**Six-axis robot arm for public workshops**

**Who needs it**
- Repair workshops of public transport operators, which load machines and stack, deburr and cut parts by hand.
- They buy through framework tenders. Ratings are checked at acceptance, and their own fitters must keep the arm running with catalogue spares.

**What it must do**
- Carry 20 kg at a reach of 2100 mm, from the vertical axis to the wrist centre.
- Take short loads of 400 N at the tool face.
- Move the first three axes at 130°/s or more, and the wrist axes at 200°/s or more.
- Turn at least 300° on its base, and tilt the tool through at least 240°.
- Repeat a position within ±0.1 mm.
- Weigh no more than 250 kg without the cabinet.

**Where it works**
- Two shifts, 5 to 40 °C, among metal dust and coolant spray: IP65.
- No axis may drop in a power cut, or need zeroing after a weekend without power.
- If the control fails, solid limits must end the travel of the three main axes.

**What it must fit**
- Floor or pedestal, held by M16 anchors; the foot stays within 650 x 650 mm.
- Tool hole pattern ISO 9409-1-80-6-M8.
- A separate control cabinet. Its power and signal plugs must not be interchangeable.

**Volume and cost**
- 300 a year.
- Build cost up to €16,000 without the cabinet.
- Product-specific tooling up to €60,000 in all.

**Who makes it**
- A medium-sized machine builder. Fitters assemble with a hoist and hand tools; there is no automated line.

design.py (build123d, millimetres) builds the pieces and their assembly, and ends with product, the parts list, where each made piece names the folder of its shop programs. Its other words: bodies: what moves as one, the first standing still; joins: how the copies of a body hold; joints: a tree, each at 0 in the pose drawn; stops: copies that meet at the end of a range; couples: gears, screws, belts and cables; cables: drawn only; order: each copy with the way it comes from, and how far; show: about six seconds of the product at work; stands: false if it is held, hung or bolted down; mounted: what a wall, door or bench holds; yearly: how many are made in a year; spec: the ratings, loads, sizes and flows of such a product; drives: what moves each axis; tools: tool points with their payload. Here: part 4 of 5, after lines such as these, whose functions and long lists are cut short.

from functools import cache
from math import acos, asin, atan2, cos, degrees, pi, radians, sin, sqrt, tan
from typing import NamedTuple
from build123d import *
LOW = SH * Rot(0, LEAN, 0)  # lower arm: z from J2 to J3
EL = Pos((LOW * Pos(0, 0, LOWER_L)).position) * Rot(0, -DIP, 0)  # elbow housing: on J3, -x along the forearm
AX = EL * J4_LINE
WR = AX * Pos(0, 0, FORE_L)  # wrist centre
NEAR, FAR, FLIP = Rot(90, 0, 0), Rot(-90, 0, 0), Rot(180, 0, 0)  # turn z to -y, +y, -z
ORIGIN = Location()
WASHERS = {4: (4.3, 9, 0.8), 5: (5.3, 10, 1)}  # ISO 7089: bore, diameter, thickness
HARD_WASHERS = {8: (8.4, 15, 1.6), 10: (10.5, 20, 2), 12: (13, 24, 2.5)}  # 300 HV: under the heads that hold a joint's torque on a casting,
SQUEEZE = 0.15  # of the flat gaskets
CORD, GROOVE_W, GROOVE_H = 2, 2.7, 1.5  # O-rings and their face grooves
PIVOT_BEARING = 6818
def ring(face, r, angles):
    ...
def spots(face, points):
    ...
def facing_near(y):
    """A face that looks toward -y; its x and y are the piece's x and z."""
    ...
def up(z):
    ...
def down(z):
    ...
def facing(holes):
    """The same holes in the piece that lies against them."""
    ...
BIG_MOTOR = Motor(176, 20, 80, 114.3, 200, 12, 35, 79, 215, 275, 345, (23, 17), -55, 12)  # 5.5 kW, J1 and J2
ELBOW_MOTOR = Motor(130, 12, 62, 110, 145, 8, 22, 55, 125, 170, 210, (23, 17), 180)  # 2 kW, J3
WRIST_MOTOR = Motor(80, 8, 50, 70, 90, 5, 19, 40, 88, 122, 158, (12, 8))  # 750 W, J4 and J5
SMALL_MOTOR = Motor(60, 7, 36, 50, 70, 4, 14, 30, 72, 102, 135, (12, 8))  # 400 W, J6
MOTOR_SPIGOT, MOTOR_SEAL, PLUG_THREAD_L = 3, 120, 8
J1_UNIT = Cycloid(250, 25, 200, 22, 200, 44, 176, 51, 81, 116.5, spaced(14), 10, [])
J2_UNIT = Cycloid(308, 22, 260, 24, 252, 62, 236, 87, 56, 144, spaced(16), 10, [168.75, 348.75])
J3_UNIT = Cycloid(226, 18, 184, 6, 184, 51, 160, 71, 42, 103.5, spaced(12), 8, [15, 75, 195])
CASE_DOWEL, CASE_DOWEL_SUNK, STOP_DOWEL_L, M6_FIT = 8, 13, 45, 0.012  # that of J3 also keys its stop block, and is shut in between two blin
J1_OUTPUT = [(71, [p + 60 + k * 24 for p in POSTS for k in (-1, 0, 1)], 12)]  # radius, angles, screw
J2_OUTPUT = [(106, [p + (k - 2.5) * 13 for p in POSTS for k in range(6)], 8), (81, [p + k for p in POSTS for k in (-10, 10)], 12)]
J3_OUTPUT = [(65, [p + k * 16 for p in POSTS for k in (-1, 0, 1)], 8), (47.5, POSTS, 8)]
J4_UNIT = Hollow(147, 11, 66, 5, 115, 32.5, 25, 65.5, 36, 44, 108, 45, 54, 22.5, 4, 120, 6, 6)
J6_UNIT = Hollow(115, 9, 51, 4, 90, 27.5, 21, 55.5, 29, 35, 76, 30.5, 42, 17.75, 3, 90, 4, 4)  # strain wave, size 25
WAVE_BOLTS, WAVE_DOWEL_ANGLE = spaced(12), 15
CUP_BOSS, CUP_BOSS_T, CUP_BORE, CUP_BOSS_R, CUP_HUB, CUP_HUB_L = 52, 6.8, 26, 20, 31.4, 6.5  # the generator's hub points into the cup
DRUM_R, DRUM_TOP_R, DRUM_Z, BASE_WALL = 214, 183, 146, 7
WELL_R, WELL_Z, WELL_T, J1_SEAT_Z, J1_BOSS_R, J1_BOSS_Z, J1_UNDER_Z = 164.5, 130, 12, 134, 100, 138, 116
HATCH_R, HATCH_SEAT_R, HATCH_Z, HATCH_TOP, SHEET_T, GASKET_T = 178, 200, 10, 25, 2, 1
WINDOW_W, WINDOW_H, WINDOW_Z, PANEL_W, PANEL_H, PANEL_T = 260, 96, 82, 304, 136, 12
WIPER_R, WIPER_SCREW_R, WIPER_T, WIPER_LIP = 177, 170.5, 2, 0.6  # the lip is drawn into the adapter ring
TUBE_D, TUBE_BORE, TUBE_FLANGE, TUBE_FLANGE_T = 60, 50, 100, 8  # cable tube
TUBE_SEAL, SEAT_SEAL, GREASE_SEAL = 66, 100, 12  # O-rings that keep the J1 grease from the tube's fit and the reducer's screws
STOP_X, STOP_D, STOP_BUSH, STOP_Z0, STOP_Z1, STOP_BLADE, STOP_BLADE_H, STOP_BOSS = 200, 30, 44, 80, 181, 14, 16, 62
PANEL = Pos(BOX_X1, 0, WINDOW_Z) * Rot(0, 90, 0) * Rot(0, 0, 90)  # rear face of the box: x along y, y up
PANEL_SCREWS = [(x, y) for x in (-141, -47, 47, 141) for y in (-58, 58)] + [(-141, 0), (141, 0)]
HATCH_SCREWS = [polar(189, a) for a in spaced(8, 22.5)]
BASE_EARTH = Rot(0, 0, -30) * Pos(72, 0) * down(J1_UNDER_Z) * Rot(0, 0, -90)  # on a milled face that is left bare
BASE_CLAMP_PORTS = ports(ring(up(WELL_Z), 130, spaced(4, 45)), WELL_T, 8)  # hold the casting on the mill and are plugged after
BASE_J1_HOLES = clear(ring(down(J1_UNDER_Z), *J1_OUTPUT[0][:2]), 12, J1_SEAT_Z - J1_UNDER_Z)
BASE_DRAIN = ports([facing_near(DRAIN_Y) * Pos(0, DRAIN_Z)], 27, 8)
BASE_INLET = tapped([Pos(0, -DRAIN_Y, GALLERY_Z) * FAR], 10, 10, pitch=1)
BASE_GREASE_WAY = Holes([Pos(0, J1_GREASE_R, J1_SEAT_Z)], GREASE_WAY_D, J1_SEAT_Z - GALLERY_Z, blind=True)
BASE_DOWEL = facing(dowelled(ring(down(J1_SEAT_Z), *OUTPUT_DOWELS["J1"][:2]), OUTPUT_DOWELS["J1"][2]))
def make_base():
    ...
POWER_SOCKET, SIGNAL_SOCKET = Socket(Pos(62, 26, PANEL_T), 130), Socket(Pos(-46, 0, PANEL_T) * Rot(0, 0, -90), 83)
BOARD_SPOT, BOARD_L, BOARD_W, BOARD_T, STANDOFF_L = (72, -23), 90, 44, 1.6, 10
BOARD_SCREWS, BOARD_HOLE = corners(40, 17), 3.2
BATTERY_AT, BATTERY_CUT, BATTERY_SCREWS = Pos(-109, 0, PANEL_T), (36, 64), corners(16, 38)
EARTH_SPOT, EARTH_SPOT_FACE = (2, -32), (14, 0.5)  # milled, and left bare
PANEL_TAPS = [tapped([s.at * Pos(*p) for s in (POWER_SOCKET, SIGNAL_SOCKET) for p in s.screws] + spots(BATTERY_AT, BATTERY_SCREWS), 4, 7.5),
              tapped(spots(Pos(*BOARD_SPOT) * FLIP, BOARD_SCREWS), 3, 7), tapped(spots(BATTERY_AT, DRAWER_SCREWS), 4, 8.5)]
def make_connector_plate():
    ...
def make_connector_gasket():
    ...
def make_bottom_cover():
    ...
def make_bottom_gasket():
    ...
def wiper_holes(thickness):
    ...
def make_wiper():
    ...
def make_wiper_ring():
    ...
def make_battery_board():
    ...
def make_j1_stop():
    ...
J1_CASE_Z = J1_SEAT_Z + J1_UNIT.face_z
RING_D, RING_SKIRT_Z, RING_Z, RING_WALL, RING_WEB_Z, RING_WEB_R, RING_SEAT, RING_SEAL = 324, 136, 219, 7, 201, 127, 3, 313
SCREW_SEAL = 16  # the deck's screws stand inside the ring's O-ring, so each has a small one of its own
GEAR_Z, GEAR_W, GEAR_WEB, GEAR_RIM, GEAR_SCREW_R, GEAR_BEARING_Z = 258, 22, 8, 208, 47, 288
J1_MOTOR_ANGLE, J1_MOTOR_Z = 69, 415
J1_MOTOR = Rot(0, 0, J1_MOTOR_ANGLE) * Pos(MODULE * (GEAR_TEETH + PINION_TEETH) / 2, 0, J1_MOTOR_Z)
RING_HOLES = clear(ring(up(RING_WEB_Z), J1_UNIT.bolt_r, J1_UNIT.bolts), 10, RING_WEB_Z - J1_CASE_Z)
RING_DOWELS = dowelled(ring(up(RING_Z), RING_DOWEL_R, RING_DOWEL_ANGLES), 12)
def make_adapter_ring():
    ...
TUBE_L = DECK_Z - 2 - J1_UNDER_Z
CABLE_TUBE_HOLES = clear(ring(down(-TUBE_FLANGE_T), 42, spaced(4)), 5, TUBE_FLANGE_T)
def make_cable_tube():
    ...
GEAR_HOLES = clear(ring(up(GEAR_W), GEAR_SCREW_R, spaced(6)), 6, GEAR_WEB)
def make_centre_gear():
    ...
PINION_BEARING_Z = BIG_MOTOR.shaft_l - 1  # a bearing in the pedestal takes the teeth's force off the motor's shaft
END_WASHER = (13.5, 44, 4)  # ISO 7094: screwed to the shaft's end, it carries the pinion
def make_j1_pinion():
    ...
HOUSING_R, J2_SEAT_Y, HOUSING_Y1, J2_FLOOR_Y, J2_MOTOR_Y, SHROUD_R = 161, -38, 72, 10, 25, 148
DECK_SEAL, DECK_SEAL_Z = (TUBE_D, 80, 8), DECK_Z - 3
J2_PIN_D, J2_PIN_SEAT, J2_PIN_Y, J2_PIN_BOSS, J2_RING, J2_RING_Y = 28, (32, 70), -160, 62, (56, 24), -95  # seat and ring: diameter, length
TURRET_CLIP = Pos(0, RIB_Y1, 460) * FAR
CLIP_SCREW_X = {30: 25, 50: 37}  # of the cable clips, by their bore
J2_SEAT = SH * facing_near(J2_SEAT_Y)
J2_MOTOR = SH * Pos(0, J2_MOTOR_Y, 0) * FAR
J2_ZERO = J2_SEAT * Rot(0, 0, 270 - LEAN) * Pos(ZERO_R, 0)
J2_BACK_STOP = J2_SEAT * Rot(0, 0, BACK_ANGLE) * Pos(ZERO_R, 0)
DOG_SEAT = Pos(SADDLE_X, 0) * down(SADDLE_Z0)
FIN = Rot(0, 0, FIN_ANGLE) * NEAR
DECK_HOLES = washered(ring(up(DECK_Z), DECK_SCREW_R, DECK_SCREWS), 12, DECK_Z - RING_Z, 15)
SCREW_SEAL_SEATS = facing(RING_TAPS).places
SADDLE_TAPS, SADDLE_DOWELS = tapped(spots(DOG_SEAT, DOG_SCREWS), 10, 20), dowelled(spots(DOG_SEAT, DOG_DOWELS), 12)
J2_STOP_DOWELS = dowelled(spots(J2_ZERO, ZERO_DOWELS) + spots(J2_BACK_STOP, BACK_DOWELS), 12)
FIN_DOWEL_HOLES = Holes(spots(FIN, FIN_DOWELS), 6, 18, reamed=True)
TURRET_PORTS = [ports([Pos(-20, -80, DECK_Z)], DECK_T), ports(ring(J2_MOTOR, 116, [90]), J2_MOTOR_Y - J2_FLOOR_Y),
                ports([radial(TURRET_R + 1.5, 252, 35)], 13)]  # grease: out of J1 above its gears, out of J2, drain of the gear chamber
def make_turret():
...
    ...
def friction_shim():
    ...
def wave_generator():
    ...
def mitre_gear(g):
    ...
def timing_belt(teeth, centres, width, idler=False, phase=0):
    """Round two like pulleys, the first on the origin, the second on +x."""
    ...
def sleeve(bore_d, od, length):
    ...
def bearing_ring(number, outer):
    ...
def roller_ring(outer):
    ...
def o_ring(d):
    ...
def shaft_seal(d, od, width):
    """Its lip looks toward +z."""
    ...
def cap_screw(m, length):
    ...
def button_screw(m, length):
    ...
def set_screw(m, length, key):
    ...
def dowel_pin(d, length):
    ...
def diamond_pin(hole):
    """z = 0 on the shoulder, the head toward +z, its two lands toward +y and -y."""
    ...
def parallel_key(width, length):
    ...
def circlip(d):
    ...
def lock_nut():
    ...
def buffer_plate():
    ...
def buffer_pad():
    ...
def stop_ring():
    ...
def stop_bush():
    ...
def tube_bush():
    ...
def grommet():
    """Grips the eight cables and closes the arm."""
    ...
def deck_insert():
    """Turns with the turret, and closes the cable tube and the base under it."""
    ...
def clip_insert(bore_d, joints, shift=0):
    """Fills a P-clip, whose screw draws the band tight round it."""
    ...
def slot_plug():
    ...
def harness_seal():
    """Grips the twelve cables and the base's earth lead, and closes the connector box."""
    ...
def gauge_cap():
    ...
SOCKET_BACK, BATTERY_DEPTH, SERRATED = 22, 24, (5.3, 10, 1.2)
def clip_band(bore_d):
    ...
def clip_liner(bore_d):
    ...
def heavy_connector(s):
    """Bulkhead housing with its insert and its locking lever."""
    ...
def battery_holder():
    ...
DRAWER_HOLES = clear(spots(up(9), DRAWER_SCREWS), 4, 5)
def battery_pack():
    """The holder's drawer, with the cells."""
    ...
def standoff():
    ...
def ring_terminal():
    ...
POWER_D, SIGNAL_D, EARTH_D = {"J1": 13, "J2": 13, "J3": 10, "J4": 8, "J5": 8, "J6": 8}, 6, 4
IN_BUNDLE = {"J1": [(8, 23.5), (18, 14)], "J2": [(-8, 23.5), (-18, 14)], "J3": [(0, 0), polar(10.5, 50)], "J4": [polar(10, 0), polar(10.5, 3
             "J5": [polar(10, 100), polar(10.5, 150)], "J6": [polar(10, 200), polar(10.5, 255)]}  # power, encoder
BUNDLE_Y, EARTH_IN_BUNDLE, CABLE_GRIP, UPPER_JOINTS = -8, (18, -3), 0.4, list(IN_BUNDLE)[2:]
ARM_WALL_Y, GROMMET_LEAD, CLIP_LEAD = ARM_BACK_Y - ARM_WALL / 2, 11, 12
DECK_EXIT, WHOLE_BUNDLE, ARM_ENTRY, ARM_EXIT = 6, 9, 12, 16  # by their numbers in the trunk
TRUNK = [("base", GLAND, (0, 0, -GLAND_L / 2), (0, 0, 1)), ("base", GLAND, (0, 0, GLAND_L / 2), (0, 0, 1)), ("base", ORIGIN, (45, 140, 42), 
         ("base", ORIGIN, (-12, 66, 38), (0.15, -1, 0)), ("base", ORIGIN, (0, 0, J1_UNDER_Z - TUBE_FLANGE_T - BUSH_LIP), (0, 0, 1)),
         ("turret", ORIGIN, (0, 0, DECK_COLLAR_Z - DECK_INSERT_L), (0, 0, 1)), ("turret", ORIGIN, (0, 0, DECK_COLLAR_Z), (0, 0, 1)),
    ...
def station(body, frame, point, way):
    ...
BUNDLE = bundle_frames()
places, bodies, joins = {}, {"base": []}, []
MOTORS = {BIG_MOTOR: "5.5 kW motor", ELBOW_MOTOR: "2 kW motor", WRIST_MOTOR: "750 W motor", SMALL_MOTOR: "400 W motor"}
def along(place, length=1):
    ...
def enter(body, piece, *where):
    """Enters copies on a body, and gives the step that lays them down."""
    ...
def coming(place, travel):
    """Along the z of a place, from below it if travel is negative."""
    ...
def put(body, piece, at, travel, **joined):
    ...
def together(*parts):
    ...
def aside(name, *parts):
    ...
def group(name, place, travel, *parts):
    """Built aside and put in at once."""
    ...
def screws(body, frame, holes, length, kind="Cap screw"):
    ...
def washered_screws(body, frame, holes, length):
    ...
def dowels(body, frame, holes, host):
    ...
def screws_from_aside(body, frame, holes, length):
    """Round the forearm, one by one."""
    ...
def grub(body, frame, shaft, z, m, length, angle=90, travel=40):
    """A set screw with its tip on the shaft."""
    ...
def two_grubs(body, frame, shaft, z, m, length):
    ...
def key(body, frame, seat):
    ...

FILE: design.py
def bearing(number, at, travel, inner, outer, seat):
    """inner and outer name the rings' bodies; seat is the piece that one of them is pressed to."""
    pressed = "outer" if number == PIVOT_BEARING else "inner"
    return together(*[put(body, f"Bearing {number} {side} ring", at, travel, **({"press": seat} if side == pressed else {})) for side, body in (("inner", inner), ("outer", outer))])


def motor(m, body, at, rotor, rotor_at):
    return together(*[put(body, f"{MOTORS[m]} {part}", at, -100) for part in ("frame", "brake", "encoder")], put(rotor, f"{MOTORS[m]} rotor", rotor_at, -100))


def motor_screws(m, body, at, length, washer=0):
    return put(body, f"Cap screw M{m.screw}x{length}", m.screws(at * down(-m.flange - washer)), m.length + length)


def wave_unit(joint, at, input_at, housing):
    output, clock = {"J4": ("forearm", ORIGIN), "J6": ("flange", FLANGE_CLOCK)}[joint]
    return together(put(housing, f"{joint} reducer housing", at, 80), put(output, f"{joint} reducer output", at * clock, 80), put(f"{joint} input", f"{joint} reducer input", input_at, 80))


def seal_in(body, d, face):
    return put(body, f"O-ring {d}", face * up(CORD / 2 - GROOVE_H), 60)


def plugs(body, frame, *patterns):
    return [put(body, f"Grease plug M{holes.d}", [frame * place for place in holes.places], 30) for holes in patterns]


def belt(body, piece, at):
    return enter(body, piece, at) | {"in_place": "wound"}  # hung slack on its first pulley


def idler(joint, run):
    at = WR * run * IDLER
    return [*group(f"{joint} idler", at, 60, enter("forearm", "Eccentric", at), bearing(6203, at * up(IDLER_T0), 30, "forearm", f"{joint} idler", "Eccentric")),
            screws("forearm", at, ECCENTRIC_SCREW, 35, "Button screw")]


def pulley_end(body, frame, turned_over=False):
    at = frame * (down if turned_over else up)(PULLEY_T)
    return [key(body, frame, CROSS_KEYS[1]), put(body, "Wrist pulley", at, -40 if turned_over else 40), *two_grubs(body, at, 12, 0, 3, 6)]


def wrist_belt(joint, run, rear, rear_at, front, front_at):
    return [*pulley_end(rear, rear_at * HALF_TOOTH), belt("forearm", "Wrist belt", WR * run * up(PULLEY_T)), *pulley_end(front, front_at * HALF_TOOTH, True), *idler(joint, run)]


def mitre_end(body, frame, piece, gear):
    return [key(body, frame, CROSS_KEYS[0]), put(body, piece, frame, -50), grub(body, frame, gear.bore, gear.screw_z, 4, 6)]


def cross_drive(host, carrier, at, body, piece, gear):
    frame = at * HALF_TOOTH
    return [put(host, carrier, at, 100), put(host, "Cross shaft seal", at * down(CROSS_SEAL_T), 40, press=carrier), put(body, "Cross shaft", frame, 120),
            *[bearing(6001, at * up(t), way, body, host, "Cross shaft") for t, way in ((MOUNT_T, -50), (CROSS_BEARING_T, 50))], *mitre_end(body, frame, piece, gear)]


def cable_clip(body, at, name, bore_d, bundle):
    return [together(put(body, f"{name} band", at, 50), put(body, f"{name} liner", at, 50)), put(body, f"{name} insert", bundle * up(CLIP_LEAD), 30, clamp=f"{name} liner"),
            put(body, "Button screw M6x10", at * Pos(CLIP_SCREW_X[bore_d], 0, 2), 50)]


def buffer(at):
    return [together(put("lower arm", "J3 buffer plate", at, 30), put("lower arm", "J3 buffer", at, 30, glue="J3 buffer plate")),
            put("lower arm", "Cap screw M{}x{}".format(*BUFFER_SCREW), at * up(BUFFER_FLOOR), BUFFER_L + 20)]


def earthing(lug, travel):
    """On bare metal, with a serrated washer and no thread locker."""
    return [put("base", "Serrated washer", lug * up(-SERRATED[2]), travel), put("base", "Earth terminal", lug, travel), put("base", "Button screw M5x8", lug * up(1), travel)]


HALF_TOOTH, ONE_TOOTH = Rot(0, 0, 180 / MITRE_TEETH), Rot(0, 0, 360 / MITRE_TEETH)
J1_DRIVE, J1_GEAR, J1_SHAFT = down(J1_CASE_Z), Rot(0, 0, J1_MOTOR_ANGLE), J1_MOTOR * FLIP
J4_DRIVE, OUTER, APEX = AX * up(J4_SEAT_U), AX * ONE_TOOTH, WR * CROSS
J5_SIDE, J6_SIDE = WR * NEAR, WR * FAR
J5_INPUT = J5_SIDE * HALF_TOOTH
MOTOR_AT = {"J1": (BIG_MOTOR, "turret", J1_SHAFT * Rot(0, 0, 90)), "J2": (BIG_MOTOR, "turret", J2_MOTOR * FLIP * Rot(0, 0, -90)),
            "J3": (ELBOW_MOTOR, "elbow", EL * J3_MOTOR * FLIP * Rot(0, 0, 180)), "J4": (WRIST_MOTOR, "elbow", AX * J4_MOTOR * up(-CARRIER_T)),
            "J5": (WRIST_MOTOR, "elbow", AX * J5_MOTOR * up(-CARRIER_T)), "J6": (SMALL_MOTOR, "elbow", AX * J6_MOTOR)}
PLATE = PANEL * up(GASKET_T - SQUEEZE)
SOCKETS = [PLATE * s.at for s in (POWER_SOCKET, SIGNAL_SOCKET)]
BOARD = PLATE * Pos(*BOARD_SPOT, -STANDOFF_L) * FLIP
CELLS, EARTH, BASE_LUG = PLATE * BATTERY_AT, PLATE * Pos(*EARTH_SPOT, EARTH_SPOT_FACE[1] - SERRATED[2]) * Rot(0, 180, 0), BASE_EARTH * up(SERRATED[2])
HATCH = down(HATCH_Z - GASKET_T + SQUEEZE)
STOP, TUBE, J3_STOP = Pos(STOP_X, 0, STOP_Z0), up(J1_UNDER_Z), EL * J3_SEAT * up(J3_UNIT.flange)
BELT_COVER = EL * BELT_HATCH * up(GASKET_T - SQUEEZE)
COVERS = [WR * OVAL * side * up(FORK_T) for side in (NEAR, FAR)]


def geared_motor(joint, unit, length):
    m, body, at = MOTOR_AT[joint]
    rotor = f"{joint} rotor"
    return [seal_in(body, MOTOR_SEAL, at * FLIP), *group(f"{joint} motor", at, -220, motor(m, body, at, rotor, at), put(rotor, f"{joint} reducer input gear", at, 100), grub(rotor, at, m.shaft, m.shaft_l / 2, 8, 8)),
            motor_screws(m, body, at, length)]


def carried_motor(joint, u, angle):
    """Its pulley slides into the hanging belt. It is then pushed outward until the belt is tight, and its screws clamp it."""
    m, body, at = MOTOR_AT[joint]
    rotor, line = f"{joint} rotor", at * up(-CARRIER_U0)
    frame = line * Rot(0, 0, 180 / BELT_TEETH)
    return [belt(body, "Elbow belt", AX * up(u + TEETH_W / 2) * Rot(0, 0, angle)),
            aside(f"{joint} motor pulley", enter(rotor, f"{joint} motor pulley", frame), bearing(6906, line * up(CARRIER_BEARING_U), -60, rotor, body, f"{joint} motor pulley")),
            *group(f"{joint} motor", at, -240, motor(m, body, at, rotor, frame * up(CARRIER_U0)), put(body, "Motor carrier", line, 60),
                   {"put": [f"@{joint} motor pulley"]} | coming(at, 70), *two_grubs(rotor, frame, m.shaft, PULLEY_SCREW_U, 5, 5)),
            *sliding_screws(m, body, at, 25)]


def sliding_screws(m, body, at, length):
    return [put(body, f"Washer M{m.screw}", m.screws(at * down(-m.flange)), m.length), motor_screws(m, body, at, length, WASHERS[m.screw][2])]


def cycloid(joint, u, at, case, carrier, host, length, stop=0):
    """Onto the piece that carries its case. With stop, its dowel is long and its first two screws are left to a stop block."""
    turned_at = {"J2": LOW * facing_near(J2_SEAT_Y), "J3": LOW * TOP * J3_SEAT}[joint]
    pin, holes = ring(at * up(-CASE_DOWEL_SUNK), u.bolt_r, u.dowels[:1]), case_holes(u)[0]
    return [put(case, f"Dowel pin {CASE_DOWEL}x{STOP_DOWEL_L}" if stop else "Dowel pin", pin, 60, press=host),
            *group(f"{joint} reducer", at, 100, together(put(case, f"{joint} reducer case", at, 100), put(carrier, f"{joint} reducer carrier", turned_at, 100)),
                   seal_in(case, u.seals[0], at * FLIP), seal_in(carrier, u.seals[1], at * up(u.face_z))),
            screws(case, at, holes._replace(places=holes.places[2 * stop:]), length), dowels(carrier, turned_at, carrier_dowels(u, joint), f"{joint} reducer carrier")]


order = [
    # base and J1
    enter("base", "Base", ORIGIN), *plugs("base", ORIGIN, BASE_CLAMP_PORTS), seal_in("base", SEAT_SEAL, up(J1_SEAT_Z)),
    seal_in("base", GREASE_SEAL, BASE_GREASE_WAY.places[0]), dowels("base", ORIGIN, BASE_DOWEL, "Base"),
    *group("J1 reducer", ORIGIN, 120,
           together(put("base", "J1 reducer carrier", J1_DRIVE, -100), put("turret", "J1 reducer case", J1_DRIVE, -100), put("J1 input", "J1 reducer input sleeve", J1_GEAR * J1_DRIVE, -100)),
           seal_in("base", J1_UNIT.seals[1], J1_DRIVE * up(J1_UNIT.face_z)), seal_in("turret", J1_UNIT.seals[0], up(J1_CASE_Z)),
           put("turret", "Adapter ring", ORIGIN, 150), *washered_screws("turret", ORIGIN, RING_HOLES, 40),
           seal_in("turret", RING_SEAL, up(RING_Z)), dowels("turret", ORIGIN, RING_DOWELS, "Adapter ring")),
    screws("base", ORIGIN, BASE_J1_HOLES, 35), seal_in("base", TUBE_SEAL, down(J1_UNDER_Z)),
    *group("cable tube", TUBE, -330, enter("base", "Cable tube", TUBE), *[put("base", "Tube bush", TUBE * mouth, 30, press="Cable tube") for mouth in (down(-TUBE_FLANGE_T), up(TUBE_L))]),
    screws("base", TUBE, CABLE_TUBE_HOLES, 16),
    put("base", "Wiper", up(DRUM_Z), 180), put("base", "Wiper ring", up(DRUM_Z + WIPER_T - 2 * SQUEEZE), 180),
    screws("base", up(DRUM_Z + WIPER_T - 2 * SQUEEZE), wiper_holes(SHEET_T), 12, "Button screw"),
    put("base", "J1 stop bush", STOP, 120, press="Base"), put("base", "J1 stop", STOP, 120, press="J1 stop bush"),
    put("J1 input", "Centre gear", J1_GEAR * up(GEAR_Z), 80), screws("J1 input", J1_GEAR * up(GEAR_Z), GEAR_HOLES, 20),
    bearing(6815, up(GEAR_BEARING_Z), 60, "J1 input", "turret", "Centre gear"),

    *group("turret", ORIGIN, 180, enter("turret", "Turret", ORIGIN), put("turret", "Deck seal", down(DECK_SEAL_Z), 130, press="Turret"),
           together(*[seal_in("turret", SCREW_SEAL, seat) for seat in SCREW_SEAL_SEATS]),
           dowels("turret", ORIGIN, SADDLE_DOWELS, "Turret"), put("turret", "J1 dog", DOG_SEAT, 60), screws("turret", DOG_SEAT, DOG_HOLES, 25)),
    *washered_screws("turret", ORIGIN, DECK_HOLES, 100),
    put("turret", "Deck insert", BUNDLE[DECK_EXIT], 30, press="Turret"), *cable_clip("turret", TURRET_CLIP, "Harness clip", 50, BUNDLE[DECK_EXIT + 1]), seal_in("turret", MOTOR_SEAL, J1_MOTOR),
    aside("J1 pinion", enter("J1 rotor", "J1 pinion", J1_SHAFT), bearing(6911, J1_SHAFT * up(PINION_BEARING_Z), -100, "J1 rotor", "turret", "J1 pinion")),
    *group("J1 motor", ORIGIN, 380, motor(*MOTOR_AT["J1"], "J1 rotor", J1_SHAFT), {"put": ["@J1 pinion"]} | coming(J1_SHAFT, 100),
           put("J1 rotor", "End washer", J1_SHAFT * up(BIG_MOTOR.shaft_l), 100), put("J1 rotor", "Cap screw M12x25", J1_SHAFT * up(BIG_MOTOR.shaft_l + END_WASHER[2]), 120),
           grub("J1 rotor", J1_SHAFT, BIG_MOTOR.shaft, 40, 8, 8)),
    motor_screws(*MOTOR_AT["J1"], 40),
    dowels("turret", ORIGIN, FIN_DOWEL_HOLES, "Turret"), put("turret", "J1 zero block", FIN, 80), screws("turret", FIN, J1_BLOCK_HOLES, 45),
    put("turret", "Gauge cap", FIN * J1_BLOCK_GAUGE.places[0], 50, press="J1 zero block"),
    *plugs("base", ORIGIN, BASE_DRAIN, BASE_INLET), *plugs("turret", ORIGIN, *TURRET_PORTS),
    # J2 and the lower arm
    *cycloid("J2", J2_UNIT, J2_SEAT, "turret", "lower arm", "Turret", 30), *geared_motor("J2", J2_UNIT, 35), dowels("turret", ORIGIN, J2_STOP_DOWELS, "Turret"),
    put("turret", "J2 zero block", J2_ZERO, 120), screws("turret", J2_ZERO, J2_ZERO_HOLES, 80),
    put("turret", "J2 stop block", J2_BACK_STOP, 120), screws("turret", J2_BACK_STOP, J2_BACK_HOLES, 80),
    *group("lower arm", NEAR, 200, enter("lower arm", "Lower arm", LOW), put("lower arm", "J2 stop", LOW * J2_PIN_AT, 100, press="Lower arm"),
           put("lower arm", "J2 buffer", LOW * J2_PIN_AT * up(J2_RING_Y - J2_RING[1] / 2 - J2_PIN_Y), 50, press="J2 stop"), *buffer(LOW * CLOSING.seat), *buffer(LOW * OPENING.seat),
           *[seal_in("lower arm", d, LOW * seat) for (seat, _, _), d in zip(HUB_POCKETS, HUB_SEALS)],
           *[put("lower arm", "Grommet", BUNDLE[k] * up(GROMMET_LEAD), way, press="Lower arm") for k, way in ((ARM_ENTRY, -30), (ARM_EXIT, 30))]),
    *[step for holes in ARM_J2_HOLES for step in washered_screws("lower arm", LOW, holes, 45)],
    # elbow and J3
    *group("elbow", FAR, 150,
           enter("elbow", "Elbow housing", EL), *cycloid("J3", J3_UNIT, EL * J3_SEAT, "elbow", "lower arm", "Elbow housing", 25, stop=1),
           put("elbow", "J3 stop block", J3_STOP, 60), screws("elbow", J3_STOP, J3_STOP_HOLES, 65),
           dowels("elbow", EL, J3_ZERO_DOWEL, "Elbow housing"), put("elbow", "J3 zero block", EL * J3_ZERO, 60), screws("elbow", EL * J3_ZERO, J3_ZERO_HOLES, 55)),
    *[step for holes in ARM_J3_HOLES for step in washered_screws("lower arm", LOW, holes, 45)],
    *geared_motor("J3", J3_UNIT, 25), *plugs("lower arm", LOW, *ARM_PORTS), *plugs("elbow", EL, ELBOW_PORT, ELBOW_CLAMP_PORTS), *cable_clip("elbow", EL * ELBOW_CLIP, "Cable clip", 30, BUNDLE[-2]),
    # J4 and the forearm are built on the bench, with both shafts and their pulleys
    aside("outer shaft", enter("outer shaft", "Outer shaft", OUTER),
          put("outer shaft", "Middle bush", OUTER * up(BUSH_U), 380), put("outer shaft", "Cap screw M3x6", OUTER * BUSH_TAP.seats[0], 30),
          *[put("outer shaft", "Needle bearing", AX * up(u), way, press="Outer shaft") for u, way in ((OUTER_U0 + NEEDLE_SUNK, -30), (OUTER_U1 - NEEDLE_L - NEEDLE_SUNK, 30))],
          bearing(6805, AX * up(HUB_BEARING_U), -150, "outer shaft", "forearm", "Outer shaft")),
    aside("inner shaft", enter("inner shaft", "Inner shaft", AX), put("inner shaft", "Thrust washer", AX * up(OUTER_U1), 30), key("inner shaft", AX, INNER_KEYS[1]),
          put("inner shaft", "Inner mitre gear", APEX * FLIP, -30), grub("inner shaft", APEX * FLIP, INNER_D, INNER_MITRE.screw_z, 4, 5)),
    *group("forearm", AX, 140,
           enter("elbow", "J4 collar", AX), wave_unit("J4", J4_DRIVE, J4_DRIVE * ONE_TOOTH, "elbow"),
           put("elbow", "Cap screw M5x20", ring(J4_DRIVE * up(J4_UNIT.flange), J4_UNIT.bolt_r, WAVE_BOLTS), 50),
           put("J4 input", "J4 pulley", OUTER, -30), screws("J4 input", OUTER, J4_PULLEY_HOLES, 25),
           # both pins are pressed into the loose hub, so that no press works through the reducer's bearings
           *group("J4 hub", AX, 40, enter("forearm", "J4 hub", AX), put("forearm", "Diamond pin", AX * DIAMOND_AT, 40, press="J4 hub"), dowels("forearm", AX, HUB_DOWELS[1], "J4 hub")),
           screws("forearm", AX, HUB_HOLES, 30), {"put": ["@outer shaft"]} | coming(AX, 160),
           put("outer shaft", "Circlip 25", OUTER * up(OUTER_CLIPS[1]), -30), key("outer shaft", OUTER, OUTER_KEYS[0]),
           put("outer shaft", "J5 pulley", OUTER, -30), put("outer shaft", "Circlip 25", OUTER * up(OUTER_CLIPS[0] + 0.1), -30), *two_grubs("outer shaft", OUTER, 25, J5_SCREW_U, 3, 6),
           put("forearm", "Forearm tube", AX, 620), *screws_from_aside("forearm", AX, BELL_HOLES, 25), put("forearm", "Set screw M4x4", AX * BELL_TAP.places[0], 30),
           put("forearm", "Forearm seal", AX * up(FORE_SEAL_U), 60, press="Forearm tube"),
           bearing(6005, AX * up(FRONT_BEARING_U), 50, "outer shaft", "forearm", "Outer shaft"), put("forearm", "Circlip 47", AX * up(FRONT_CLIP_U), 40),
           key("outer shaft", OUTER, OUTER_KEYS[1]), put("outer shaft", "Outer mitre gear", OUTER * up(APEX_U) * FLIP, -50),
           grub("outer shaft", OUTER * up(APEX_U) * FLIP, 25, OUTER_MITRE.screw_z, 5, 6), {"put": ["@inner shaft"]} | coming(AX, 760),
           put("inner shaft", "Thrust washer", AX * up(J6_PULLEY_U1), -40), key("inner shaft", AX, INNER_KEYS[0]),
           put("inner shaft", "J6 pulley", AX, -40), *two_grubs("inner shaft", AX, INNER_D, J6_SCREW_U, 4, 6)),
    *screws_from_aside("elbow", AX, COLLAR_HOLES, 55),
    # each belt is hung on its pulley through the hatch, and its motor follows
    *carried_motor("J4", J4_TEETH_U, BELT_ANGLE), *carried_motor("J5", J5_TEETH_U, -BELT_ANGLE),
    belt("elbow", "J6 belt", AX * up(J6_TEETH_U + SMALL_TEETH_W / 2) * Rot(0, 0, 180)),
    *group("J6 motor", AX, -240, motor(*MOTOR_AT["J6"], "J6 rotor", AX * J6_MOTOR), put("J6 rotor", "J6 motor pulley", AX * J6_MOTOR * up(-MOTOR_U), 60),
           *two_grubs("J6 rotor", AX * J6_MOTOR * up(-MOTOR_U), SMALL_MOTOR.shaft, SMALL_SCREW_U, 4, 6)),
    *sliding_screws(*MOTOR_AT["J6"], 16),
    put("elbow", "Slot plug", EL * SLOT_FACE, 30), put("elbow", "Belt gasket", EL * BELT_HATCH, 40), put("elbow", "Belt cover", BELT_COVER, 40),
    put("elbow", "Button screw M4x10", spots(BELT_COVER * up(SHEET_T), BELT_SCREWS), 40),
    # wrist
    dowels("forearm", AX, BLOCK_DOWEL, "Forearm tube"), put("forearm", "Wrist fork", WR, 120), *screws_from_aside("forearm", AX, BLOCK_HOLES, 30),
    *plugs("forearm", WR, FORK_PORT, FORK_OUTLET, FORK_PIN_PLUG),
    *group("J5 cross drive", J5_SIDE, 110, *cross_drive("forearm", "Cartridge", APEX * NEAR, "J5 cross shaft", "Near mitre gear", NEAR_MITRE)),
    screws("forearm", APEX * NEAR, CARTRIDGE_HOLES, 12),
    *group("J6 rear drive", J6_SIDE, 110, *cross_drive("forearm", "Cartridge", APEX * FAR, "J6 rear shaft", "Long mitre gear", LONG_MITRE)),
    screws("forearm", APEX * FAR, CARTRIDGE_HOLES, 12),
    aside("J6 drive", wave_unit("J6", WR * up(J6_SEAT_Z), WR * up(J6_SEAT_Z), "tilt"),
          put("J6 input", "J6 input shaft", WR, -30), screws("J6 input", WR, J6_SHAFT_HOLES, 8),
          bearing(6003, WR * up(NOSE_BEARING_Z), -50, "J6 input", "tilt", "J6 input shaft"),
          *mitre_end("J6 input", WR, "Long mitre gear", LONG_MITRE)),
    *group("tilt", WR, 160, enter("tilt", "Tilt housing", WR), {"put": ["@J6 drive"]} | coming(WR, 150),
           put("tilt", "Nose ring", WR, 40), screws("tilt", WR, NOSE_RING_HOLES, 35), put("tilt", "Nose seal", WR * down(NOSE_RING_Z), -30, press="Nose ring"),
           dowels("flange", WR, facing(FLANGE_DOWEL), "J6 reducer output"), put("flange", "Tool flange", WR, 40), screws("flange", WR, FLANGE_HOLES, 20), *plugs("tilt", WR, *TILT_PORTS),
           bearing(6818, J5_SIDE * up(BIG_BEARING_T), 40, "forearm", "tilt", "Tilt housing"), put("tilt", "Near pivot seal", J5_SIDE * down(TILT_T), -30, press="Tilt housing")),
    put("forearm", "J5 sleeve", J5_SIDE, 80),
    *group("J6 front drive", J6_SIDE, 110, *cross_drive("tilt", "Trunnion", J6_SIDE, "J6 front shaft", "Long mitre gear", LONG_MITRE)),
    screws("tilt", J6_SIDE, TRUNNION_HOLES, 12), put("forearm", "Far pivot seal", J6_SIDE * down(FAR_SEAL_T + FAR_SEAL[2]), -70, press="Wrist fork"),
    together(*[put(body, f"Crossed roller bearing {side} ring", J6_SIDE * up(FAR_BEARING_T), 70) for side, body in (("inner", "tilt"), ("outer", "forearm"))]),
    put("tilt", "Lock nut", J6_SIDE * up(FAR_NUT_T), 60), put("forearm", "Bearing retainer", J6_SIDE, 60), screws("forearm", J6_SIDE, RETAINER_HOLES, 12),
    put("tilt", "Friction shim", J5_SIDE * up(SHIM_SEAT_T), 70),
    put("tilt", "J5 reducer flexspline", J5_SIDE * up(CUP_T), 70), put("tilt", "Clamp ring", J5_SIDE, 70), screws("tilt", J5_SIDE, CLAMP_HOLES, 20),
    put("forearm", "J5 reducer circular spline", J5_SIDE * up(CUP_T), 40),
    *group("J5 input", J5_SIDE, 70, enter("J5 input", "J5 input shaft", J5_INPUT), key("J5 input", J5_INPUT, J5_KEYS[0]),
           put("J5 input", "J5 reducer wave generator", J5_INPUT * up(CUP_T), 60), *two_grubs("J5 input", J5_INPUT, 14, CUP_T - CUP_HUB_L / 2, 4, 6),
           bearing(698, J5_SIDE * up(SMALL_BEARING_T), -20, "J5 input", "tilt", "J5 input shaft"),
           bearing(6901, J5_SIDE * up(CAP_BEARING_T), 40, "J5 input", "forearm", "J5 input shaft")),
    *group("J5 cap", J5_SIDE, 50, enter("forearm", "J5 cap", J5_SIDE), put("forearm", "Cap seal", J5_SIDE * down(CAP_TOP), -20, press="J5 cap")),
    screws("forearm", J5_SIDE, CAP_HOLES, 35),
    *wrist_belt("J5", BELT_RUNS[0], "J5 cross shaft", APEX * NEAR, "J5 input", J5_SIDE), *wrist_belt("J6", BELT_RUNS[1], "J6 rear shaft", APEX * FAR, "J6 front shaft", J6_SIDE),
    *[step for at in COVERS for seat in [at * up(GASKET_T - SQUEEZE)]
      for step in (put("forearm", "Cover gasket", at, 40), put("forearm", "Wrist cover", seat, 40), screws("forearm", seat, COVER_HOLES, 16))],
    # electrics
    *[enter(body, f"Motor plug M{d}", at * socket) | {"path": [along(at * socket, PLUG_THREAD_L + 2), along(at * foot, 60) if m.aim else along(at, -120)]}
      for m, body, at in MOTOR_AT.values() for socket, foot, d in zip(m.sockets, m.socket_feet, m.threads)],
    put("base", "Harness seal", BUNDLE[0], -150, press="Base"), *earthing(BASE_LUG, 110),
    put("base", "Connector gasket", PANEL, 30),
    *group("connector plate", PANEL, 70, enter("base", "Connector plate", PLATE), put("base", "Heavy-duty connector", SOCKETS[0], 50), put("base", "Signal connector", SOCKETS[1], 50),
           put("base", "Battery holder", CELLS, 50), put("base", "Battery pack", CELLS, 50), screws("base", CELLS, DRAWER_HOLES, 16),
           put("base", "Cap screw M4x10", [PLATE * place * up(4) for place in PANEL_TAPS[0].places], 50),
           put("base", "Standoff", spots(BOARD * up(-STANDOFF_L), BOARD_SCREWS), 30), put("base", "Battery board", BOARD, 30),
           put("base", "Cap screw M3x6", spots(BOARD * up(BOARD_T), BOARD_SCREWS), 30), *earthing(EARTH, 30)),
    put("base", "Button screw M5x20", spots(PLATE * up(PANEL_T), PANEL_SCREWS), 40),
    put("base", "Bottom gasket", down(HATCH_Z), 30), put("base", "Bottom cover", HATCH, 30), put("base", "Button screw M5x10", spots(HATCH * up(SHEET_T), HATCH_SCREWS), 30),
]

# ---------------------------------------------------------------- cables
# From the last clip to each motor's two plugs: point and direction, on the turret or on the elbow housing
BRANCHES = {"J1": [[((16, 27, 506), (0.7, -0.1, 0.7)), ((52, 23, 536), (0.6, -0.1, 0.8))], [((32, 4, 569), (0, 0.1, 1))]],
            "J2": [[((-30, 69, 531), (-0.4, 0.9, 0.2)), ((-69, 134, 501), (-0.5, 0.7, -0.5))], [((-37, 74, 502), (-0.2, 1, -0.1)), ((-85, 246, 505), (-0.3, 1, 0))]],
            "J3": [[((135, 35, -105), (0, 1, 0.2))], [((135, 60, -120), (0, 1, 0.2))]],
            "J4": [[((72, -11, -6), (0, -0.1, 1)), ((85, 62, 53), (0, 0.9, 0.5)), ((47, 112, 69), (-1, 0.1, 0.1)), ((1, 73, 81), (-0.1, -0.9, 0.4))],
                   [((100, 20, 0), (0, 0, 1)), ((74, 36, 90), (-1, 0.2, 0.7))]],
            "J5": [[((75, -27, 6), (0, -0.1, 1)), ((48, -31, 75), (-0.7, -0.3, 0.6))], [((100, -20, 0), (0, 0, 1)), ((78, -34, 96), (-1, -0.2, 0.7))]],
            "J6": [[((77, -13, -40), (0, 0.7, 0.7)), ((64, 62, 50), (-0.4, 0.7, 0.6)), ((20, 106, 85), (-0.8, -0.1, 0.6))],
                   [((96, 5, 13), (0.1, 0.1, 1)), ((81, 54, 96), (-0.4, 0.9, 0.2)), ((45, 87, 103), (-1, -0.1, 0.1))]]}


def trunk(spot, count):
    """One cable's way in the bundle, as far as it stays in it."""
    return [station(TRUNK[k][0], BUNDLE[k], (spot[0], spot[1] + BUNDLE_Y * (k < WHOLE_BUNDLE), 0), (0, 0, 1)) for k in range(count)]


def motor_cable(n, joint, k):
    m, body, at = MOTOR_AT[joint]
    start = station("base", SOCKETS[k], ((-14, 9)[k] * (n - 2.5), 0, -SOCKET_BACK), (0, 0, -1))
    end = station(body, at * m.sockets[k], (0, 0, plug_length(m.threads[k])), (0, 0, -1))
    count, frame = (WHOLE_BUNDLE, ORIGIN) if body == "turret" else (len(TRUNK), EL)
    across = [station("base", ORIGIN, (268, 8, 55 + 7 * n), (-0.25, 1, 0))] * k
    return {"d": (POWER_D[joint], SIGNAL_D)[k], "finish": "black rubber",
            "through": [start, *across, *trunk(IN_BUNDLE[joint][k], count), *[station(body, frame, *s) for s in BRANCHES[joint][k]], end]}


def lead(d, finish, *stations):
    return {"d": d, "finish": finish, "through": [station("base", *s) for s in stations]}


BOARD_IN, BOARD_OUT, HEADER_H = (-28, 10), (4, -12), 7  # the board's two headers
cables = [*[motor_cable(n, joint, k) for n, joint in enumerate(MOTOR_AT) for k in (0, 1)],
          *[lead(1.5, finish, (CELLS, (0, x - 22, -BATTERY_DEPTH), (0, 0, -1)), (PLATE, (-40, x - 42, -34), (1, 0, 0)), (BOARD, (BOARD_IN[0] + x, BOARD_IN[1], BOARD_T + HEADER_H), (0, 0, -1)))
            for finish, x in (("red plastic", 1.25), ("black plastic", -1.25))],
          lead(6, "grey plastic", (BOARD, (*BOARD_OUT, BOARD_T + HEADER_H), (0, 0, 1)), (PLATE, (20, -16, -48), (-1, 0, 0)), (SOCKETS[1], (22, 10, -SOCKET_BACK), (0, 0, 1))),
          lead(EARTH_D, "#9acd32 plastic", (EARTH, (0, 22, 2.5), (0, 1, 0)), (PLATE, (-19, 13, -23), (-0.5, 0.2, -0.9)), (PLATE, (-3, 18, -73), (1, 0, 0)), (SOCKETS[0], (-47, -8, -SOCKET_BACK), (0, 0, 1))),
          lead(EARTH_D, "#9acd32 plastic", (BASE_LUG, (0, 22, 2.5), (0, 1, 0)), (ORIGIN, (140, 5, 84), (0.7, 0.6, -0.3)), (BUNDLE[1], (*EARTH_IN_BUNDLE, 0), (0, 0, -1)), (BUNDLE[0], (*EARTH_IN_BUNDLE, 0), (0, 0, -1)),
               (SOCKETS[0], (47, -8, -SOCKET_BACK), (0, 0, 1)))]

if __name__ == "__main__":
    assembly = Compound(children=[
        places["Base"][0] * make_base(),  # Base-1
        places["J1 reducer carrier"][0] * cycloid_carrier(J1_UNIT, J1_OUTPUT, "J1"),  # J1 reducer carrier-1
        places["J1 reducer case"][0] * cycloid_case(J1_UNIT),  # J1 reducer case-1
        places["J1 reducer input sleeve"][0] * j1_input_sleeve(),  # J1 reducer input sleeve-1
        places["Adapter ring"][0] * make_adapter_ring(),  # Adapter ring-1
        places["Cable tube"][0] * make_cable_tube(),  # Cable tube-1
        *[place * tube_bush() for place in places["Tube bush"]],  # Tube bush
        places["Wiper"][0] * make_wiper(),  # Wiper-1
        places["Wiper ring"][0] * make_wiper_ring(),  # Wiper ring-1
        places["J1 stop bush"][0] * stop_bush(),  # J1 stop bush-1
        places["J1 stop"][0] * make_j1_stop(),  # J1 stop-1
        places["Centre gear"][0] * make_centre_gear(),  # Centre gear-1
        places["Turret"][0] * make_turret(),  # Turret-1
        places["Deck seal"][0] * shaft_seal(*DECK_SEAL),  # Deck seal-1
        places["J1 dog"][0] * make_j1_dog(),  # J1 dog-1
        places["Harness clip band"][0] * clip_band(50),  # Harness clip band-1
        places["Harness clip liner"][0] * clip_liner(50),  # Harness clip liner-1

        places["Harness clip insert"][0] * clip_insert(50, IN_BUNDLE, BUNDLE_Y),  # Harness clip insert-1
        places["Deck insert"][0] * deck_insert(),  # Deck insert-1
        places["Cable clip insert"][0] * clip_insert(30, UPPER_JOINTS),  # Cable clip insert-1
        places["Cable clip band"][0] * clip_band(30),  # Cable clip band-1
        places["Cable clip liner"][0] * clip_liner(30),  # Cable clip liner-1
        *[place * motor_frame(BIG_MOTOR) for place in places["5.5 kW motor frame"]],  # 5.5 kW motor frame
        *[place * motor_brake(BIG_MOTOR) for place in places["5.5 kW motor brake"]],  # 5.5 kW motor brake
        *[place * motor_encoder(BIG_MOTOR) for place in places["5.5 kW motor encoder"]],  # 5.5 kW motor encoder
        *[place * motor_rotor(BIG_MOTOR) for place in places["5.5 kW motor rotor"]],  # 5.5 kW motor rotor
        places["J1 pinion"][0] * make_j1_pinion(),  # J1 pinion-1
        places["End washer"][0] * sleeve(*END_WASHER),  # End washer-1
        places["J1 zero block"][0] * make_j1_zero_block(),  # J1 zero block-1
        places["Gauge cap"][0] * gauge_cap(),  # Gauge cap-1
        places["J2 reducer case"][0] * cycloid_case(J2_UNIT),  # J2 reducer case-1
        places["J2 reducer carrier"][0] * cycloid_carrier(J2_UNIT, J2_OUTPUT, "J2"),  # J2 reducer carrier-1
        places["J2 reducer input gear"][0] * input_gear(J2_UNIT, BIG_MOTOR, J2_MOTOR_Y - J2_FACE_Y - 3),  # J2 reducer input gear-1
        places["J2 zero block"][0] * make_j2_zero_block(),  # J2 zero block-1
        places["J2 stop block"][0] * make_j2_stop_block(),  # J2 stop block-1
        places["Lower arm"][0] * make_lower_arm(),  # Lower arm-1
        places["J2 stop"][0] * make_j2_stop(),  # J2 stop-1
        places["J2 buffer"][0] * stop_ring(),  # J2 buffer-1
        *[place * buffer_plate() for place in places["J3 buffer plate"]],  # J3 buffer plate
        *[place * buffer_pad() for place in places["J3 buffer"]],  # J3 buffer
        *[place * grommet() for place in places["Grommet"]],  # Grommet
        places["Elbow housing"][0] * make_elbow_housing(),  # Elbow housing-1
        places["J3 reducer case"][0] * cycloid_case(J3_UNIT),  # J3 reducer case-1
        places["J3 reducer carrier"][0] * cycloid_carrier(J3_UNIT, J3_OUTPUT, "J3"),  # J3 reducer carrier-1
        places["J3 zero block"][0] * make_j3_zero_block(),  # J3 zero block-1
        places["J3 stop block"][0] * make_j3_stop_block(),  # J3 stop block-1
        places["2 kW motor frame"][0] * motor_frame(ELBOW_MOTOR),  # 2 kW motor frame-1
        places["2 kW motor brake"][0] * motor_brake(ELBOW_MOTOR),  # 2 kW motor brake-1
        places["2 kW motor encoder"][0] * motor_encoder(ELBOW_MOTOR),  # 2 kW motor encoder-1
        places["2 kW motor rotor"][0] * motor_rotor(ELBOW_MOTOR),  # 2 kW motor rotor-1
        places["J3 reducer input gear"][0] * input_gear(J3_UNIT, ELBOW_MOTOR, J3_MOTOR_Y - J3_FACE_Y - 3),  # J3 reducer input gear-1
        places["Outer shaft"][0] * make_outer_shaft(),  # Outer shaft-1
        places["Middle bush"][0] * make_middle_bush(),  # Middle bush-1
        *[place * sleeve(INNER_D + 0.04, NEEDLE_OD, NEEDLE_L) for place in places["Needle bearing"]],  # Needle bearing
        places["J4 collar"][0] * make_j4_collar(),  # J4 collar-1
        places["J4 reducer housing"][0] * wave_housing(J4_UNIT),  # J4 reducer housing-1
        places["J4 reducer output"][0] * wave_output(J4_UNIT),  # J4 reducer output-1
        places["J4 reducer input"][0] * wave_input(J4_UNIT),  # J4 reducer input-1
        places["J4 pulley"][0] * make_j4_pulley(),  # J4 pulley-1
        places["J4 hub"][0] * make_j4_hub(),  # J4 hub-1
        places["J5 pulley"][0] * make_j5_pulley(),  # J5 pulley-1
        *[place * motor_frame(WRIST_MOTOR) for place in places["750 W motor frame"]],  # 750 W motor frame
        *[place * motor_brake(WRIST_MOTOR) for place in places["750 W motor brake"]],  # 750 W motor brake
        *[place * motor_encoder(WRIST_MOTOR) for place in places["750 W motor encoder"]],  # 750 W motor encoder
        *[place * motor_rotor(WRIST_MOTOR) for place in places["750 W motor rotor"]],  # 750 W motor rotor
        *[place * make_motor_carrier() for place in places["Motor carrier"]],  # Motor carrier
        places["J4 motor pulley"][0] * make_j4_motor_pulley(),  # J4 motor pulley-1
        *[place * timing_belt(BELT_TEETH, BELT_C, BELT_W) for place in places["Elbow belt"]],  # Elbow belt
        places["J5 motor pulley"][0] * make_j5_motor_pulley(),  # J5 motor pulley-1
        places["Forearm tube"][0] * make_forearm_tube(),  # Forearm tube-1
        places["Forearm seal"][0] * shaft_seal(*FORE_SEAL),  # Forearm seal-1
        places["Outer mitre gear"][0] * mitre_gear(OUTER_MITRE),  # Outer mitre gear-1
        places["Inner shaft"][0] * make_inner_shaft(),  # Inner shaft-1
        *[place * sleeve(INNER_D + 0.1, 22, WASHER_T) for place in places["Thrust washer"]],  # Thrust washer
        places["Inner mitre gear"][0] * mitre_gear(INNER_MITRE),  # Inner mitre gear-1
        places["J6 pulley"][0] * make_j6_pulley(),  # J6 pulley-1
        *[place * make_wrist_pulley() for place in places["Wrist pulley"]],  # Wrist pulley
        places["400 W motor frame"][0] * motor_frame(SMALL_MOTOR),  # 400 W motor frame-1
        places["400 W motor brake"][0] * motor_brake(SMALL_MOTOR),  # 400 W motor brake-1
        places["400 W motor encoder"][0] * motor_encoder(SMALL_MOTOR),  # 400 W motor encoder-1
        places["400 W motor rotor"][0] * motor_rotor(SMALL_MOTOR),  # 400 W motor rotor-1
        places["J6 motor pulley"][0] * make_j6_motor_pulley(),  # J6 motor pulley-1
        places["J6 belt"][0] * timing_belt(SMALL_TEETH, J6_BELT_C, SMALL_BELT_W, phase=0.5),  # J6 belt-1
        places["Slot plug"][0] * slot_plug(),  # Slot plug-1
        places["Belt gasket"][0] * make_belt_gasket(),  # Belt gasket-1
        places["Belt cover"][0] * make_belt_cover(),  # Belt cover-1
        places["Wrist fork"][0] * make_wrist_fork(),  # Wrist fork-1
        *[place * make_cartridge() for place in places["Cartridge"]],  # Cartridge
        *[place * make_cross_shaft() for place in places["Cross shaft"]],  # Cross shaft
        *[place * shaft_seal(*CROSS_SEAL) for place in places["Cross shaft seal"]],  # Cross shaft seal
        places["Near mitre gear"][0] * mitre_gear(NEAR_MITRE),  # Near mitre gear-1
        *[place * mitre_gear(LONG_MITRE) for place in places["Long mitre gear"]],  # Long mitre gear
        places["J6 reducer housing"][0] * wave_housing(J6_UNIT),  # J6 reducer housing-1
        places["J6 reducer output"][0] * wave_output(J6_UNIT),  # J6 reducer output-1
        places["J6 reducer input"][0] * wave_input(J6_UNIT),  # J6 reducer input-1
        places["J6 input shaft"][0] * make_j6_input_shaft(),  # J6 input shaft-1
        places["Tilt housing"][0] * make_tilt_housing(),  # Tilt housing-1
        places["Nose ring"][0] * make_nose_ring(),  # Nose ring-1
        places["Nose seal"][0] * shaft_seal(*NOSE_SEAL),  # Nose seal-1
        places["Tool flange"][0] * make_tool_flange(),  # Tool flange-1
        places["Near pivot seal"][0] * shaft_seal(*NEAR_SEAL),  # Near pivot seal-1
        places["J5 sleeve"][0] * make_j5_sleeve(),  # J5 sleeve-1
        places["Trunnion"][0] * make_trunnion(),  # Trunnion-1
        places["Far pivot seal"][0] * shaft_seal(*FAR_SEAL),  # Far pivot seal-1
        places["Crossed roller bearing inner ring"][0] * roller_ring(outer=False),  # Crossed roller bearing inner ring-1
        places["Crossed roller bearing outer ring"][0] * roller_ring(outer=True),  # Crossed roller bearing outer ring-1
        places["Lock nut"][0] * lock_nut(),  # Lock nut-1
        places["Bearing retainer"][0] * make_bearing_retainer(),  # Bearing retainer-1
        places["Friction shim"][0] * friction_shim(),  # Friction shim-1
        places["J5 reducer flexspline"][0] * flexspline(),  # J5 reducer flexspline-1
        places["Clamp ring"][0] * make_clamp_ring(),  # Clamp ring-1
        places["J5 reducer circular spline"][0] * circular_spline(),  # J5 reducer circular spline-1
        places["J5 input shaft"][0] * make_j5_input_shaft(),  # J5 input shaft-1
        places["J5 reducer wave generator"][0] * wave_generator(),  # J5 reducer wave generator-1
        places["J5 cap"][0] * make_j5_cap(),  # J5 cap-1
        places["Cap seal"][0] * shaft_seal(*CAP_SEAL),  # Cap seal-1
        *[place * make_eccentric() for place in places["Eccentric"]],  # Eccentric
        *[place * timing_belt(BELT_TEETH, CROSS_C, BELT_W, idler=True) for place in places["Wrist belt"]],  # Wrist belt
        *[place * make_cover_gasket() for place in places["Cover gasket"]],  # Cover gasket
        *[place * make_wrist_cover() for place in places["Wrist cover"]],  # Wrist cover
        *[place * plug(23) for place in places["Motor plug M23"]],  # Motor plug M23
        *[place * plug(17) for place in places["Motor plug M17"]],  # Motor plug M17
        *[place * plug(12) for place in places["Motor plug M12"]],  # Motor plug M12
        *[place * plug(8) for place in places["Motor plug M8"]],  # Motor plug M8
        places["Harness seal"][0] * harness_seal(),  # Harness seal-1
        *[place * ring_terminal() for place in places["Earth terminal"]],  # Earth terminal
        *[place * sleeve(*SERRATED) for place in places["Serrated washer"]],  # Serrated washer
        places["Connector gasket"][0] * make_connector_gasket(),  # Connector gasket-1
        places["Connector plate"][0] * make_connector_plate(),  # Connector plate-1
        places["Heavy-duty connector"][0] * heavy_connector(POWER_SOCKET),  # Heavy-duty connector-1
        places["Signal connector"][0] * heavy_connector(SIGNAL_SOCKET),  # Signal connector-1
        *[place * standoff() for place in places["Standoff"]],  # Standoff
        places["Battery board"][0] * make_battery_board(),  # Battery board-1
        places["Battery holder"][0] * battery_holder(),  # Battery holder-1
        places["Battery pack"][0] * battery_pack(),  # Battery pack-1
        places["Bottom gasket"][0] * make_bottom_gasket(),  # Bottom gasket-1
        places["Bottom cover"][0] * make_bottom_cover(),  # Bottom cover-1
        places["Bearing 698 inner ring"][0] * bearing_ring(698, outer=False),  # Bearing 698 inner ring-1
        places["Bearing 698 outer ring"][0] * bearing_ring(698, outer=True),  # Bearing 698 outer ring-1
        *[place * bearing_ring(6001, outer=False) for place in places["Bearing 6001 inner ring"]],  # Bearing 6001 inner ring
        *[place * bearing_ring(6001, outer=True) for place in places["Bearing 6001 outer ring"]],  # Bearing 6001 outer ring
        places["Bearing 6003 inner ring"][0] * bearing_ring(6003, outer=False),  # Bearing 6003 inner ring-1
        places["Bearing 6003 outer ring"][0] * bearing_ring(6003, outer=True),  # Bearing 6003 outer ring-1
        places["Bearing 6005 inner ring"][0] * bearing_ring(6005, outer=False),  # Bearing 6005 inner ring-1
        places["Bearing 6005 outer ring"][0] * bearing_ring(6005, outer=True),  # Bearing 6005 outer ring-1
        *[place * bearing_ring(6203, outer=False) for place in places["Bearing 6203 inner ring"]],  # Bearing 6203 inner ring
        *[place * bearing_ring(6203, outer=True) for place in places["Bearing 6203 outer ring"]],  # Bearing 6203 outer ring
        places["Bearing 6805 inner ring"][0] * bearing_ring(6805, outer=False),  # Bearing 6805 inner ring-1
        places["Bearing 6805 outer ring"][0] * bearing_ring(6805, outer=True),  # Bearing 6805 outer ring-1
        places["Bearing 6815 inner ring"][0] * bearing_ring(6815, outer=False),  # Bearing 6815 inner ring-1
        places["Bearing 6815 outer ring"][0] * bearing_ring(6815, outer=True),  # Bearing 6815 outer ring-1
        places["Bearing 6818 inner ring"][0] * bearing_ring(6818, outer=False),  # Bearing 6818 inner ring-1
        places["Bearing 6818 outer ring"][0] * bearing_ring(6818, outer=True),  # Bearing 6818 outer ring-1
        places["Bearing 6901 inner ring"][0] * bearing_ring(6901, outer=False),  # Bearing 6901 inner ring-1
        places["Bearing 6901 outer ring"][0] * bearing_ring(6901, outer=True),  # Bearing 6901 outer ring-1
        *[place * bearing_ring(6906, outer=False) for place in places["Bearing 6906 inner ring"]],  # Bearing 6906 inner ring
        *[place * bearing_ring(6906, outer=True) for place in places["Bearing 6906 outer ring"]],  # Bearing 6906 outer ring
        places["Bearing 6911 inner ring"][0] * bearing_ring(6911, outer=False),  # Bearing 6911 inner ring-1
        places["Bearing 6911 outer ring"][0] * bearing_ring(6911, outer=True),  # Bearing 6911 outer ring-1
        *[place * button_screw(4, 10) for place in places["Button screw M4x10"]],  # Button screw M4x10
        *[place * button_screw(5, 8) for place in places["Button screw M5x8"]],  # Button screw M5x8
        *[place * button_screw(5, 10) for place in places["Button screw M5x10"]],  # Button screw M5x10
        *[place * button_screw(5, 12) for place in places["Button screw M5x12"]],  # Button screw M5x12
        *[place * button_screw(5, 20) for place in places["Button screw M5x20"]],  # Button screw M5x20
        *[place * button_screw(6, 10) for place in places["Button screw M6x10"]],  # Button screw M6x10
        *[place * button_screw(6, 35) for place in places["Button screw M6x35"]],  # Button screw M6x35
        *[place * cap_screw(3, 6) for place in places["Cap screw M3x6"]],  # Cap screw M3x6
        *[place * cap_screw(3, 8) for place in places["Cap screw M3x8"]],  # Cap screw M3x8
        *[place * cap_screw(4, 10) for place in places["Cap screw M4x10"]],  # Cap screw M4x10
        *[place * cap_screw(4, 12) for place in places["Cap screw M4x12"]],  # Cap screw M4x12
        *[place * cap_screw(4, 16) for place in places["Cap screw M4x16"]],  # Cap screw M4x16
        *[place * cap_screw(4, 20) for place in places["Cap screw M4x20"]],  # Cap screw M4x20
        *[place * cap_screw(4, 25) for place in places["Cap screw M4x25"]],  # Cap screw M4x25
        *[place * cap_screw(4, 35) for place in places["Cap screw M4x35"]],  # Cap screw M4x35
        *[place * cap_screw(5, 16) for place in places["Cap screw M5x16"]],  # Cap screw M5x16
        *[place * cap_screw(5, 20) for place in places["Cap screw M5x20"]],  # Cap screw M5x20
        *[place * cap_screw(5, 25) for place in places["Cap screw M5x25"]],  # Cap screw M5x25
        *[place * cap_screw(5, 35) for place in places["Cap screw M5x35"]],  # Cap screw M5x35
        *[place * cap_screw(5, 55) for place in places["Cap screw M5x55"]],  # Cap screw M5x55
        *[place * cap_screw(6, 16) for place in places["Cap screw M6x16"]],  # Cap screw M6x16
        *[place * cap_screw(6, 20) for place in places["Cap screw M6x20"]],  # Cap screw M6x20
        *[place * cap_screw(6, 30) for place in places["Cap screw M6x30"]],  # Cap screw M6x30
        *[place * cap_screw(8, 25) for place in places["Cap screw M8x25"]],  # Cap screw M8x25
        *[place * cap_screw(8, 30) for place in places["Cap screw M8x30"]],  # Cap screw M8x30
        *[place * cap_screw(8, 45) for place in places["Cap screw M8x45"]],  # Cap screw M8x45
        *[place * cap_screw(8, 55) for place in places["Cap screw M8x55"]],  # Cap screw M8x55
        *[place * cap_screw(8, 65) for place in places["Cap screw M8x65"]],  # Cap screw M8x65
        *[place * cap_screw(10, 25) for place in places["Cap screw M10x25"]],  # Cap screw M10x25
        *[place * cap_screw(10, 30) for place in places["Cap screw M10x30"]],  # Cap screw M10x30
        *[place * cap_screw(10, 40) for place in places["Cap screw M10x40"]],  # Cap screw M10x40
        places["Cap screw M12x25"][0] * cap_screw(12, 25),  # Cap screw M12x25-1
        *[place * cap_screw(12, 35) for place in places["Cap screw M12x35"]],  # Cap screw M12x35
        *[place * cap_screw(12, 40) for place in places["Cap screw M12x40"]],  # Cap screw M12x40
        *[place * cap_screw(12, 45) for place in places["Cap screw M12x45"]],  # Cap screw M12x45
        *[place * cap_screw(12, 80) for place in places["Cap screw M12x80"]],  # Cap screw M12x80
        *[place * cap_screw(12, 100) for place in places["Cap screw M12x100"]],  # Cap screw M12x100
        *[place * circlip(25) for place in places["Circlip 25"]],  # Circlip 25
        places["Circlip 47"][0] * circlip(47),  # Circlip 47-1
        places["Diamond pin"][0] * diamond_pin(J4_UNIT.dowel),  # Diamond pin-1
        *[place * dowel_pin(8, 24) for place in places["Dowel pin"]],  # Dowel pin
        places["Dowel pin 4x10"][0] * dowel_pin(4, 10),  # Dowel pin 4x10-1
        *[place * dowel_pin(6, 16) for place in places["Dowel pin 6x16"]],  # Dowel pin 6x16
        places["Dowel pin 8x45"][0] * dowel_pin(CASE_DOWEL + M6_FIT, STOP_DOWEL_L),  # Dowel pin 8x45-1
        *[place * dowel_pin(12, 28) for place in places["Dowel pin 12x28"]],  # Dowel pin 12x28
        *[place * set_screw(8, 8, 4) for place in places["Grease plug M8"]],  # Grease plug M8
        *[place * set_screw(10, 8, 5) for place in places["Grease plug M10"]],  # Grease plug M10
        *[place * sleeve(*HARD_WASHERS[8]) for place in places["Hard washer M8"]],  # Hard washer M8
        *[place * sleeve(*HARD_WASHERS[10]) for place in places["Hard washer M10"]],  # Hard washer M10
        *[place * sleeve(*HARD_WASHERS[12]) for place in places["Hard washer M12"]],  # Hard washer M12
        *[place * parallel_key(4, 10) for place in places["Key 4x10"]],  # Key 4x10
        *[place * parallel_key(4, 14) for place in places["Key 4x14"]],  # Key 4x14
        *[place * parallel_key(5, 12) for place in places["Key 5x12"]],  # Key 5x12
        places["O-ring 12"][0] * o_ring(12),  # O-ring 12-1
        *[place * o_ring(16) for place in places["O-ring 16"]],  # O-ring 16
        *[place * o_ring(66) for place in places["O-ring 66"]],  # O-ring 66
        places["O-ring 100"][0] * o_ring(100),  # O-ring 100-1
        *[place * o_ring(120) for place in places["O-ring 120"]],  # O-ring 120
        places["O-ring 130"][0] * o_ring(130),  # O-ring 130-1
        places["O-ring 150"][0] * o_ring(150),  # O-ring 150-1
        places["O-ring 166"][0] * o_ring(166),  # O-ring 166-1
        places["O-ring 188"][0] * o_ring(188),  # O-ring 188-1
        places["O-ring 204"][0] * o_ring(204),  # O-ring 204-1
        places["O-ring 226"][0] * o_ring(226),  # O-ring 226-1
        places["O-ring 264"][0] * o_ring(264),  # O-ring 264-1
        places["O-ring 313"][0] * o_ring(313),  # O-ring 313-1
        *[place * set_screw(3, 6, 1.5) for place in places["Set screw M3x6"]],  # Set screw M3x6
        places["Set screw M4x4"][0] * set_screw(4, 4, 2),  # Set screw M4x4-1
        places["Set screw M4x5"][0] * set_screw(4, 5, 2),  # Set screw M4x5-1
        *[place * set_screw(4, 6, 2) for place in places["Set screw M4x6"]],  # Set screw M4x6
        *[place * set_screw(5, 5, 2.5) for place in places["Set screw M5x5"]],  # Set screw M5x5
        places["Set screw M5x6"][0] * set_screw(5, 6, 2.5),  # Set screw M5x6-1
        *[place * set_screw(8, 8, 4) for place in places["Set screw M8x8"]],  # Set screw M8x8
        *[place * sleeve(*WASHERS[4]) for place in places["Washer M4"]],  # Washer M4
        *[place * sleeve(*WASHERS[5]) for place in places["Washer M5"]],  # Washer M5
    ])

# ---------------------------------------------------------------- product
GREEN, BLACK = "#62d326 paint", "#1c1c1c paint"
A356, AL, C45, SHEET, NBR = "aluminium A356", "aluminium 6061-T6", "steel C45", "mild steel S235", "rubber NBR"
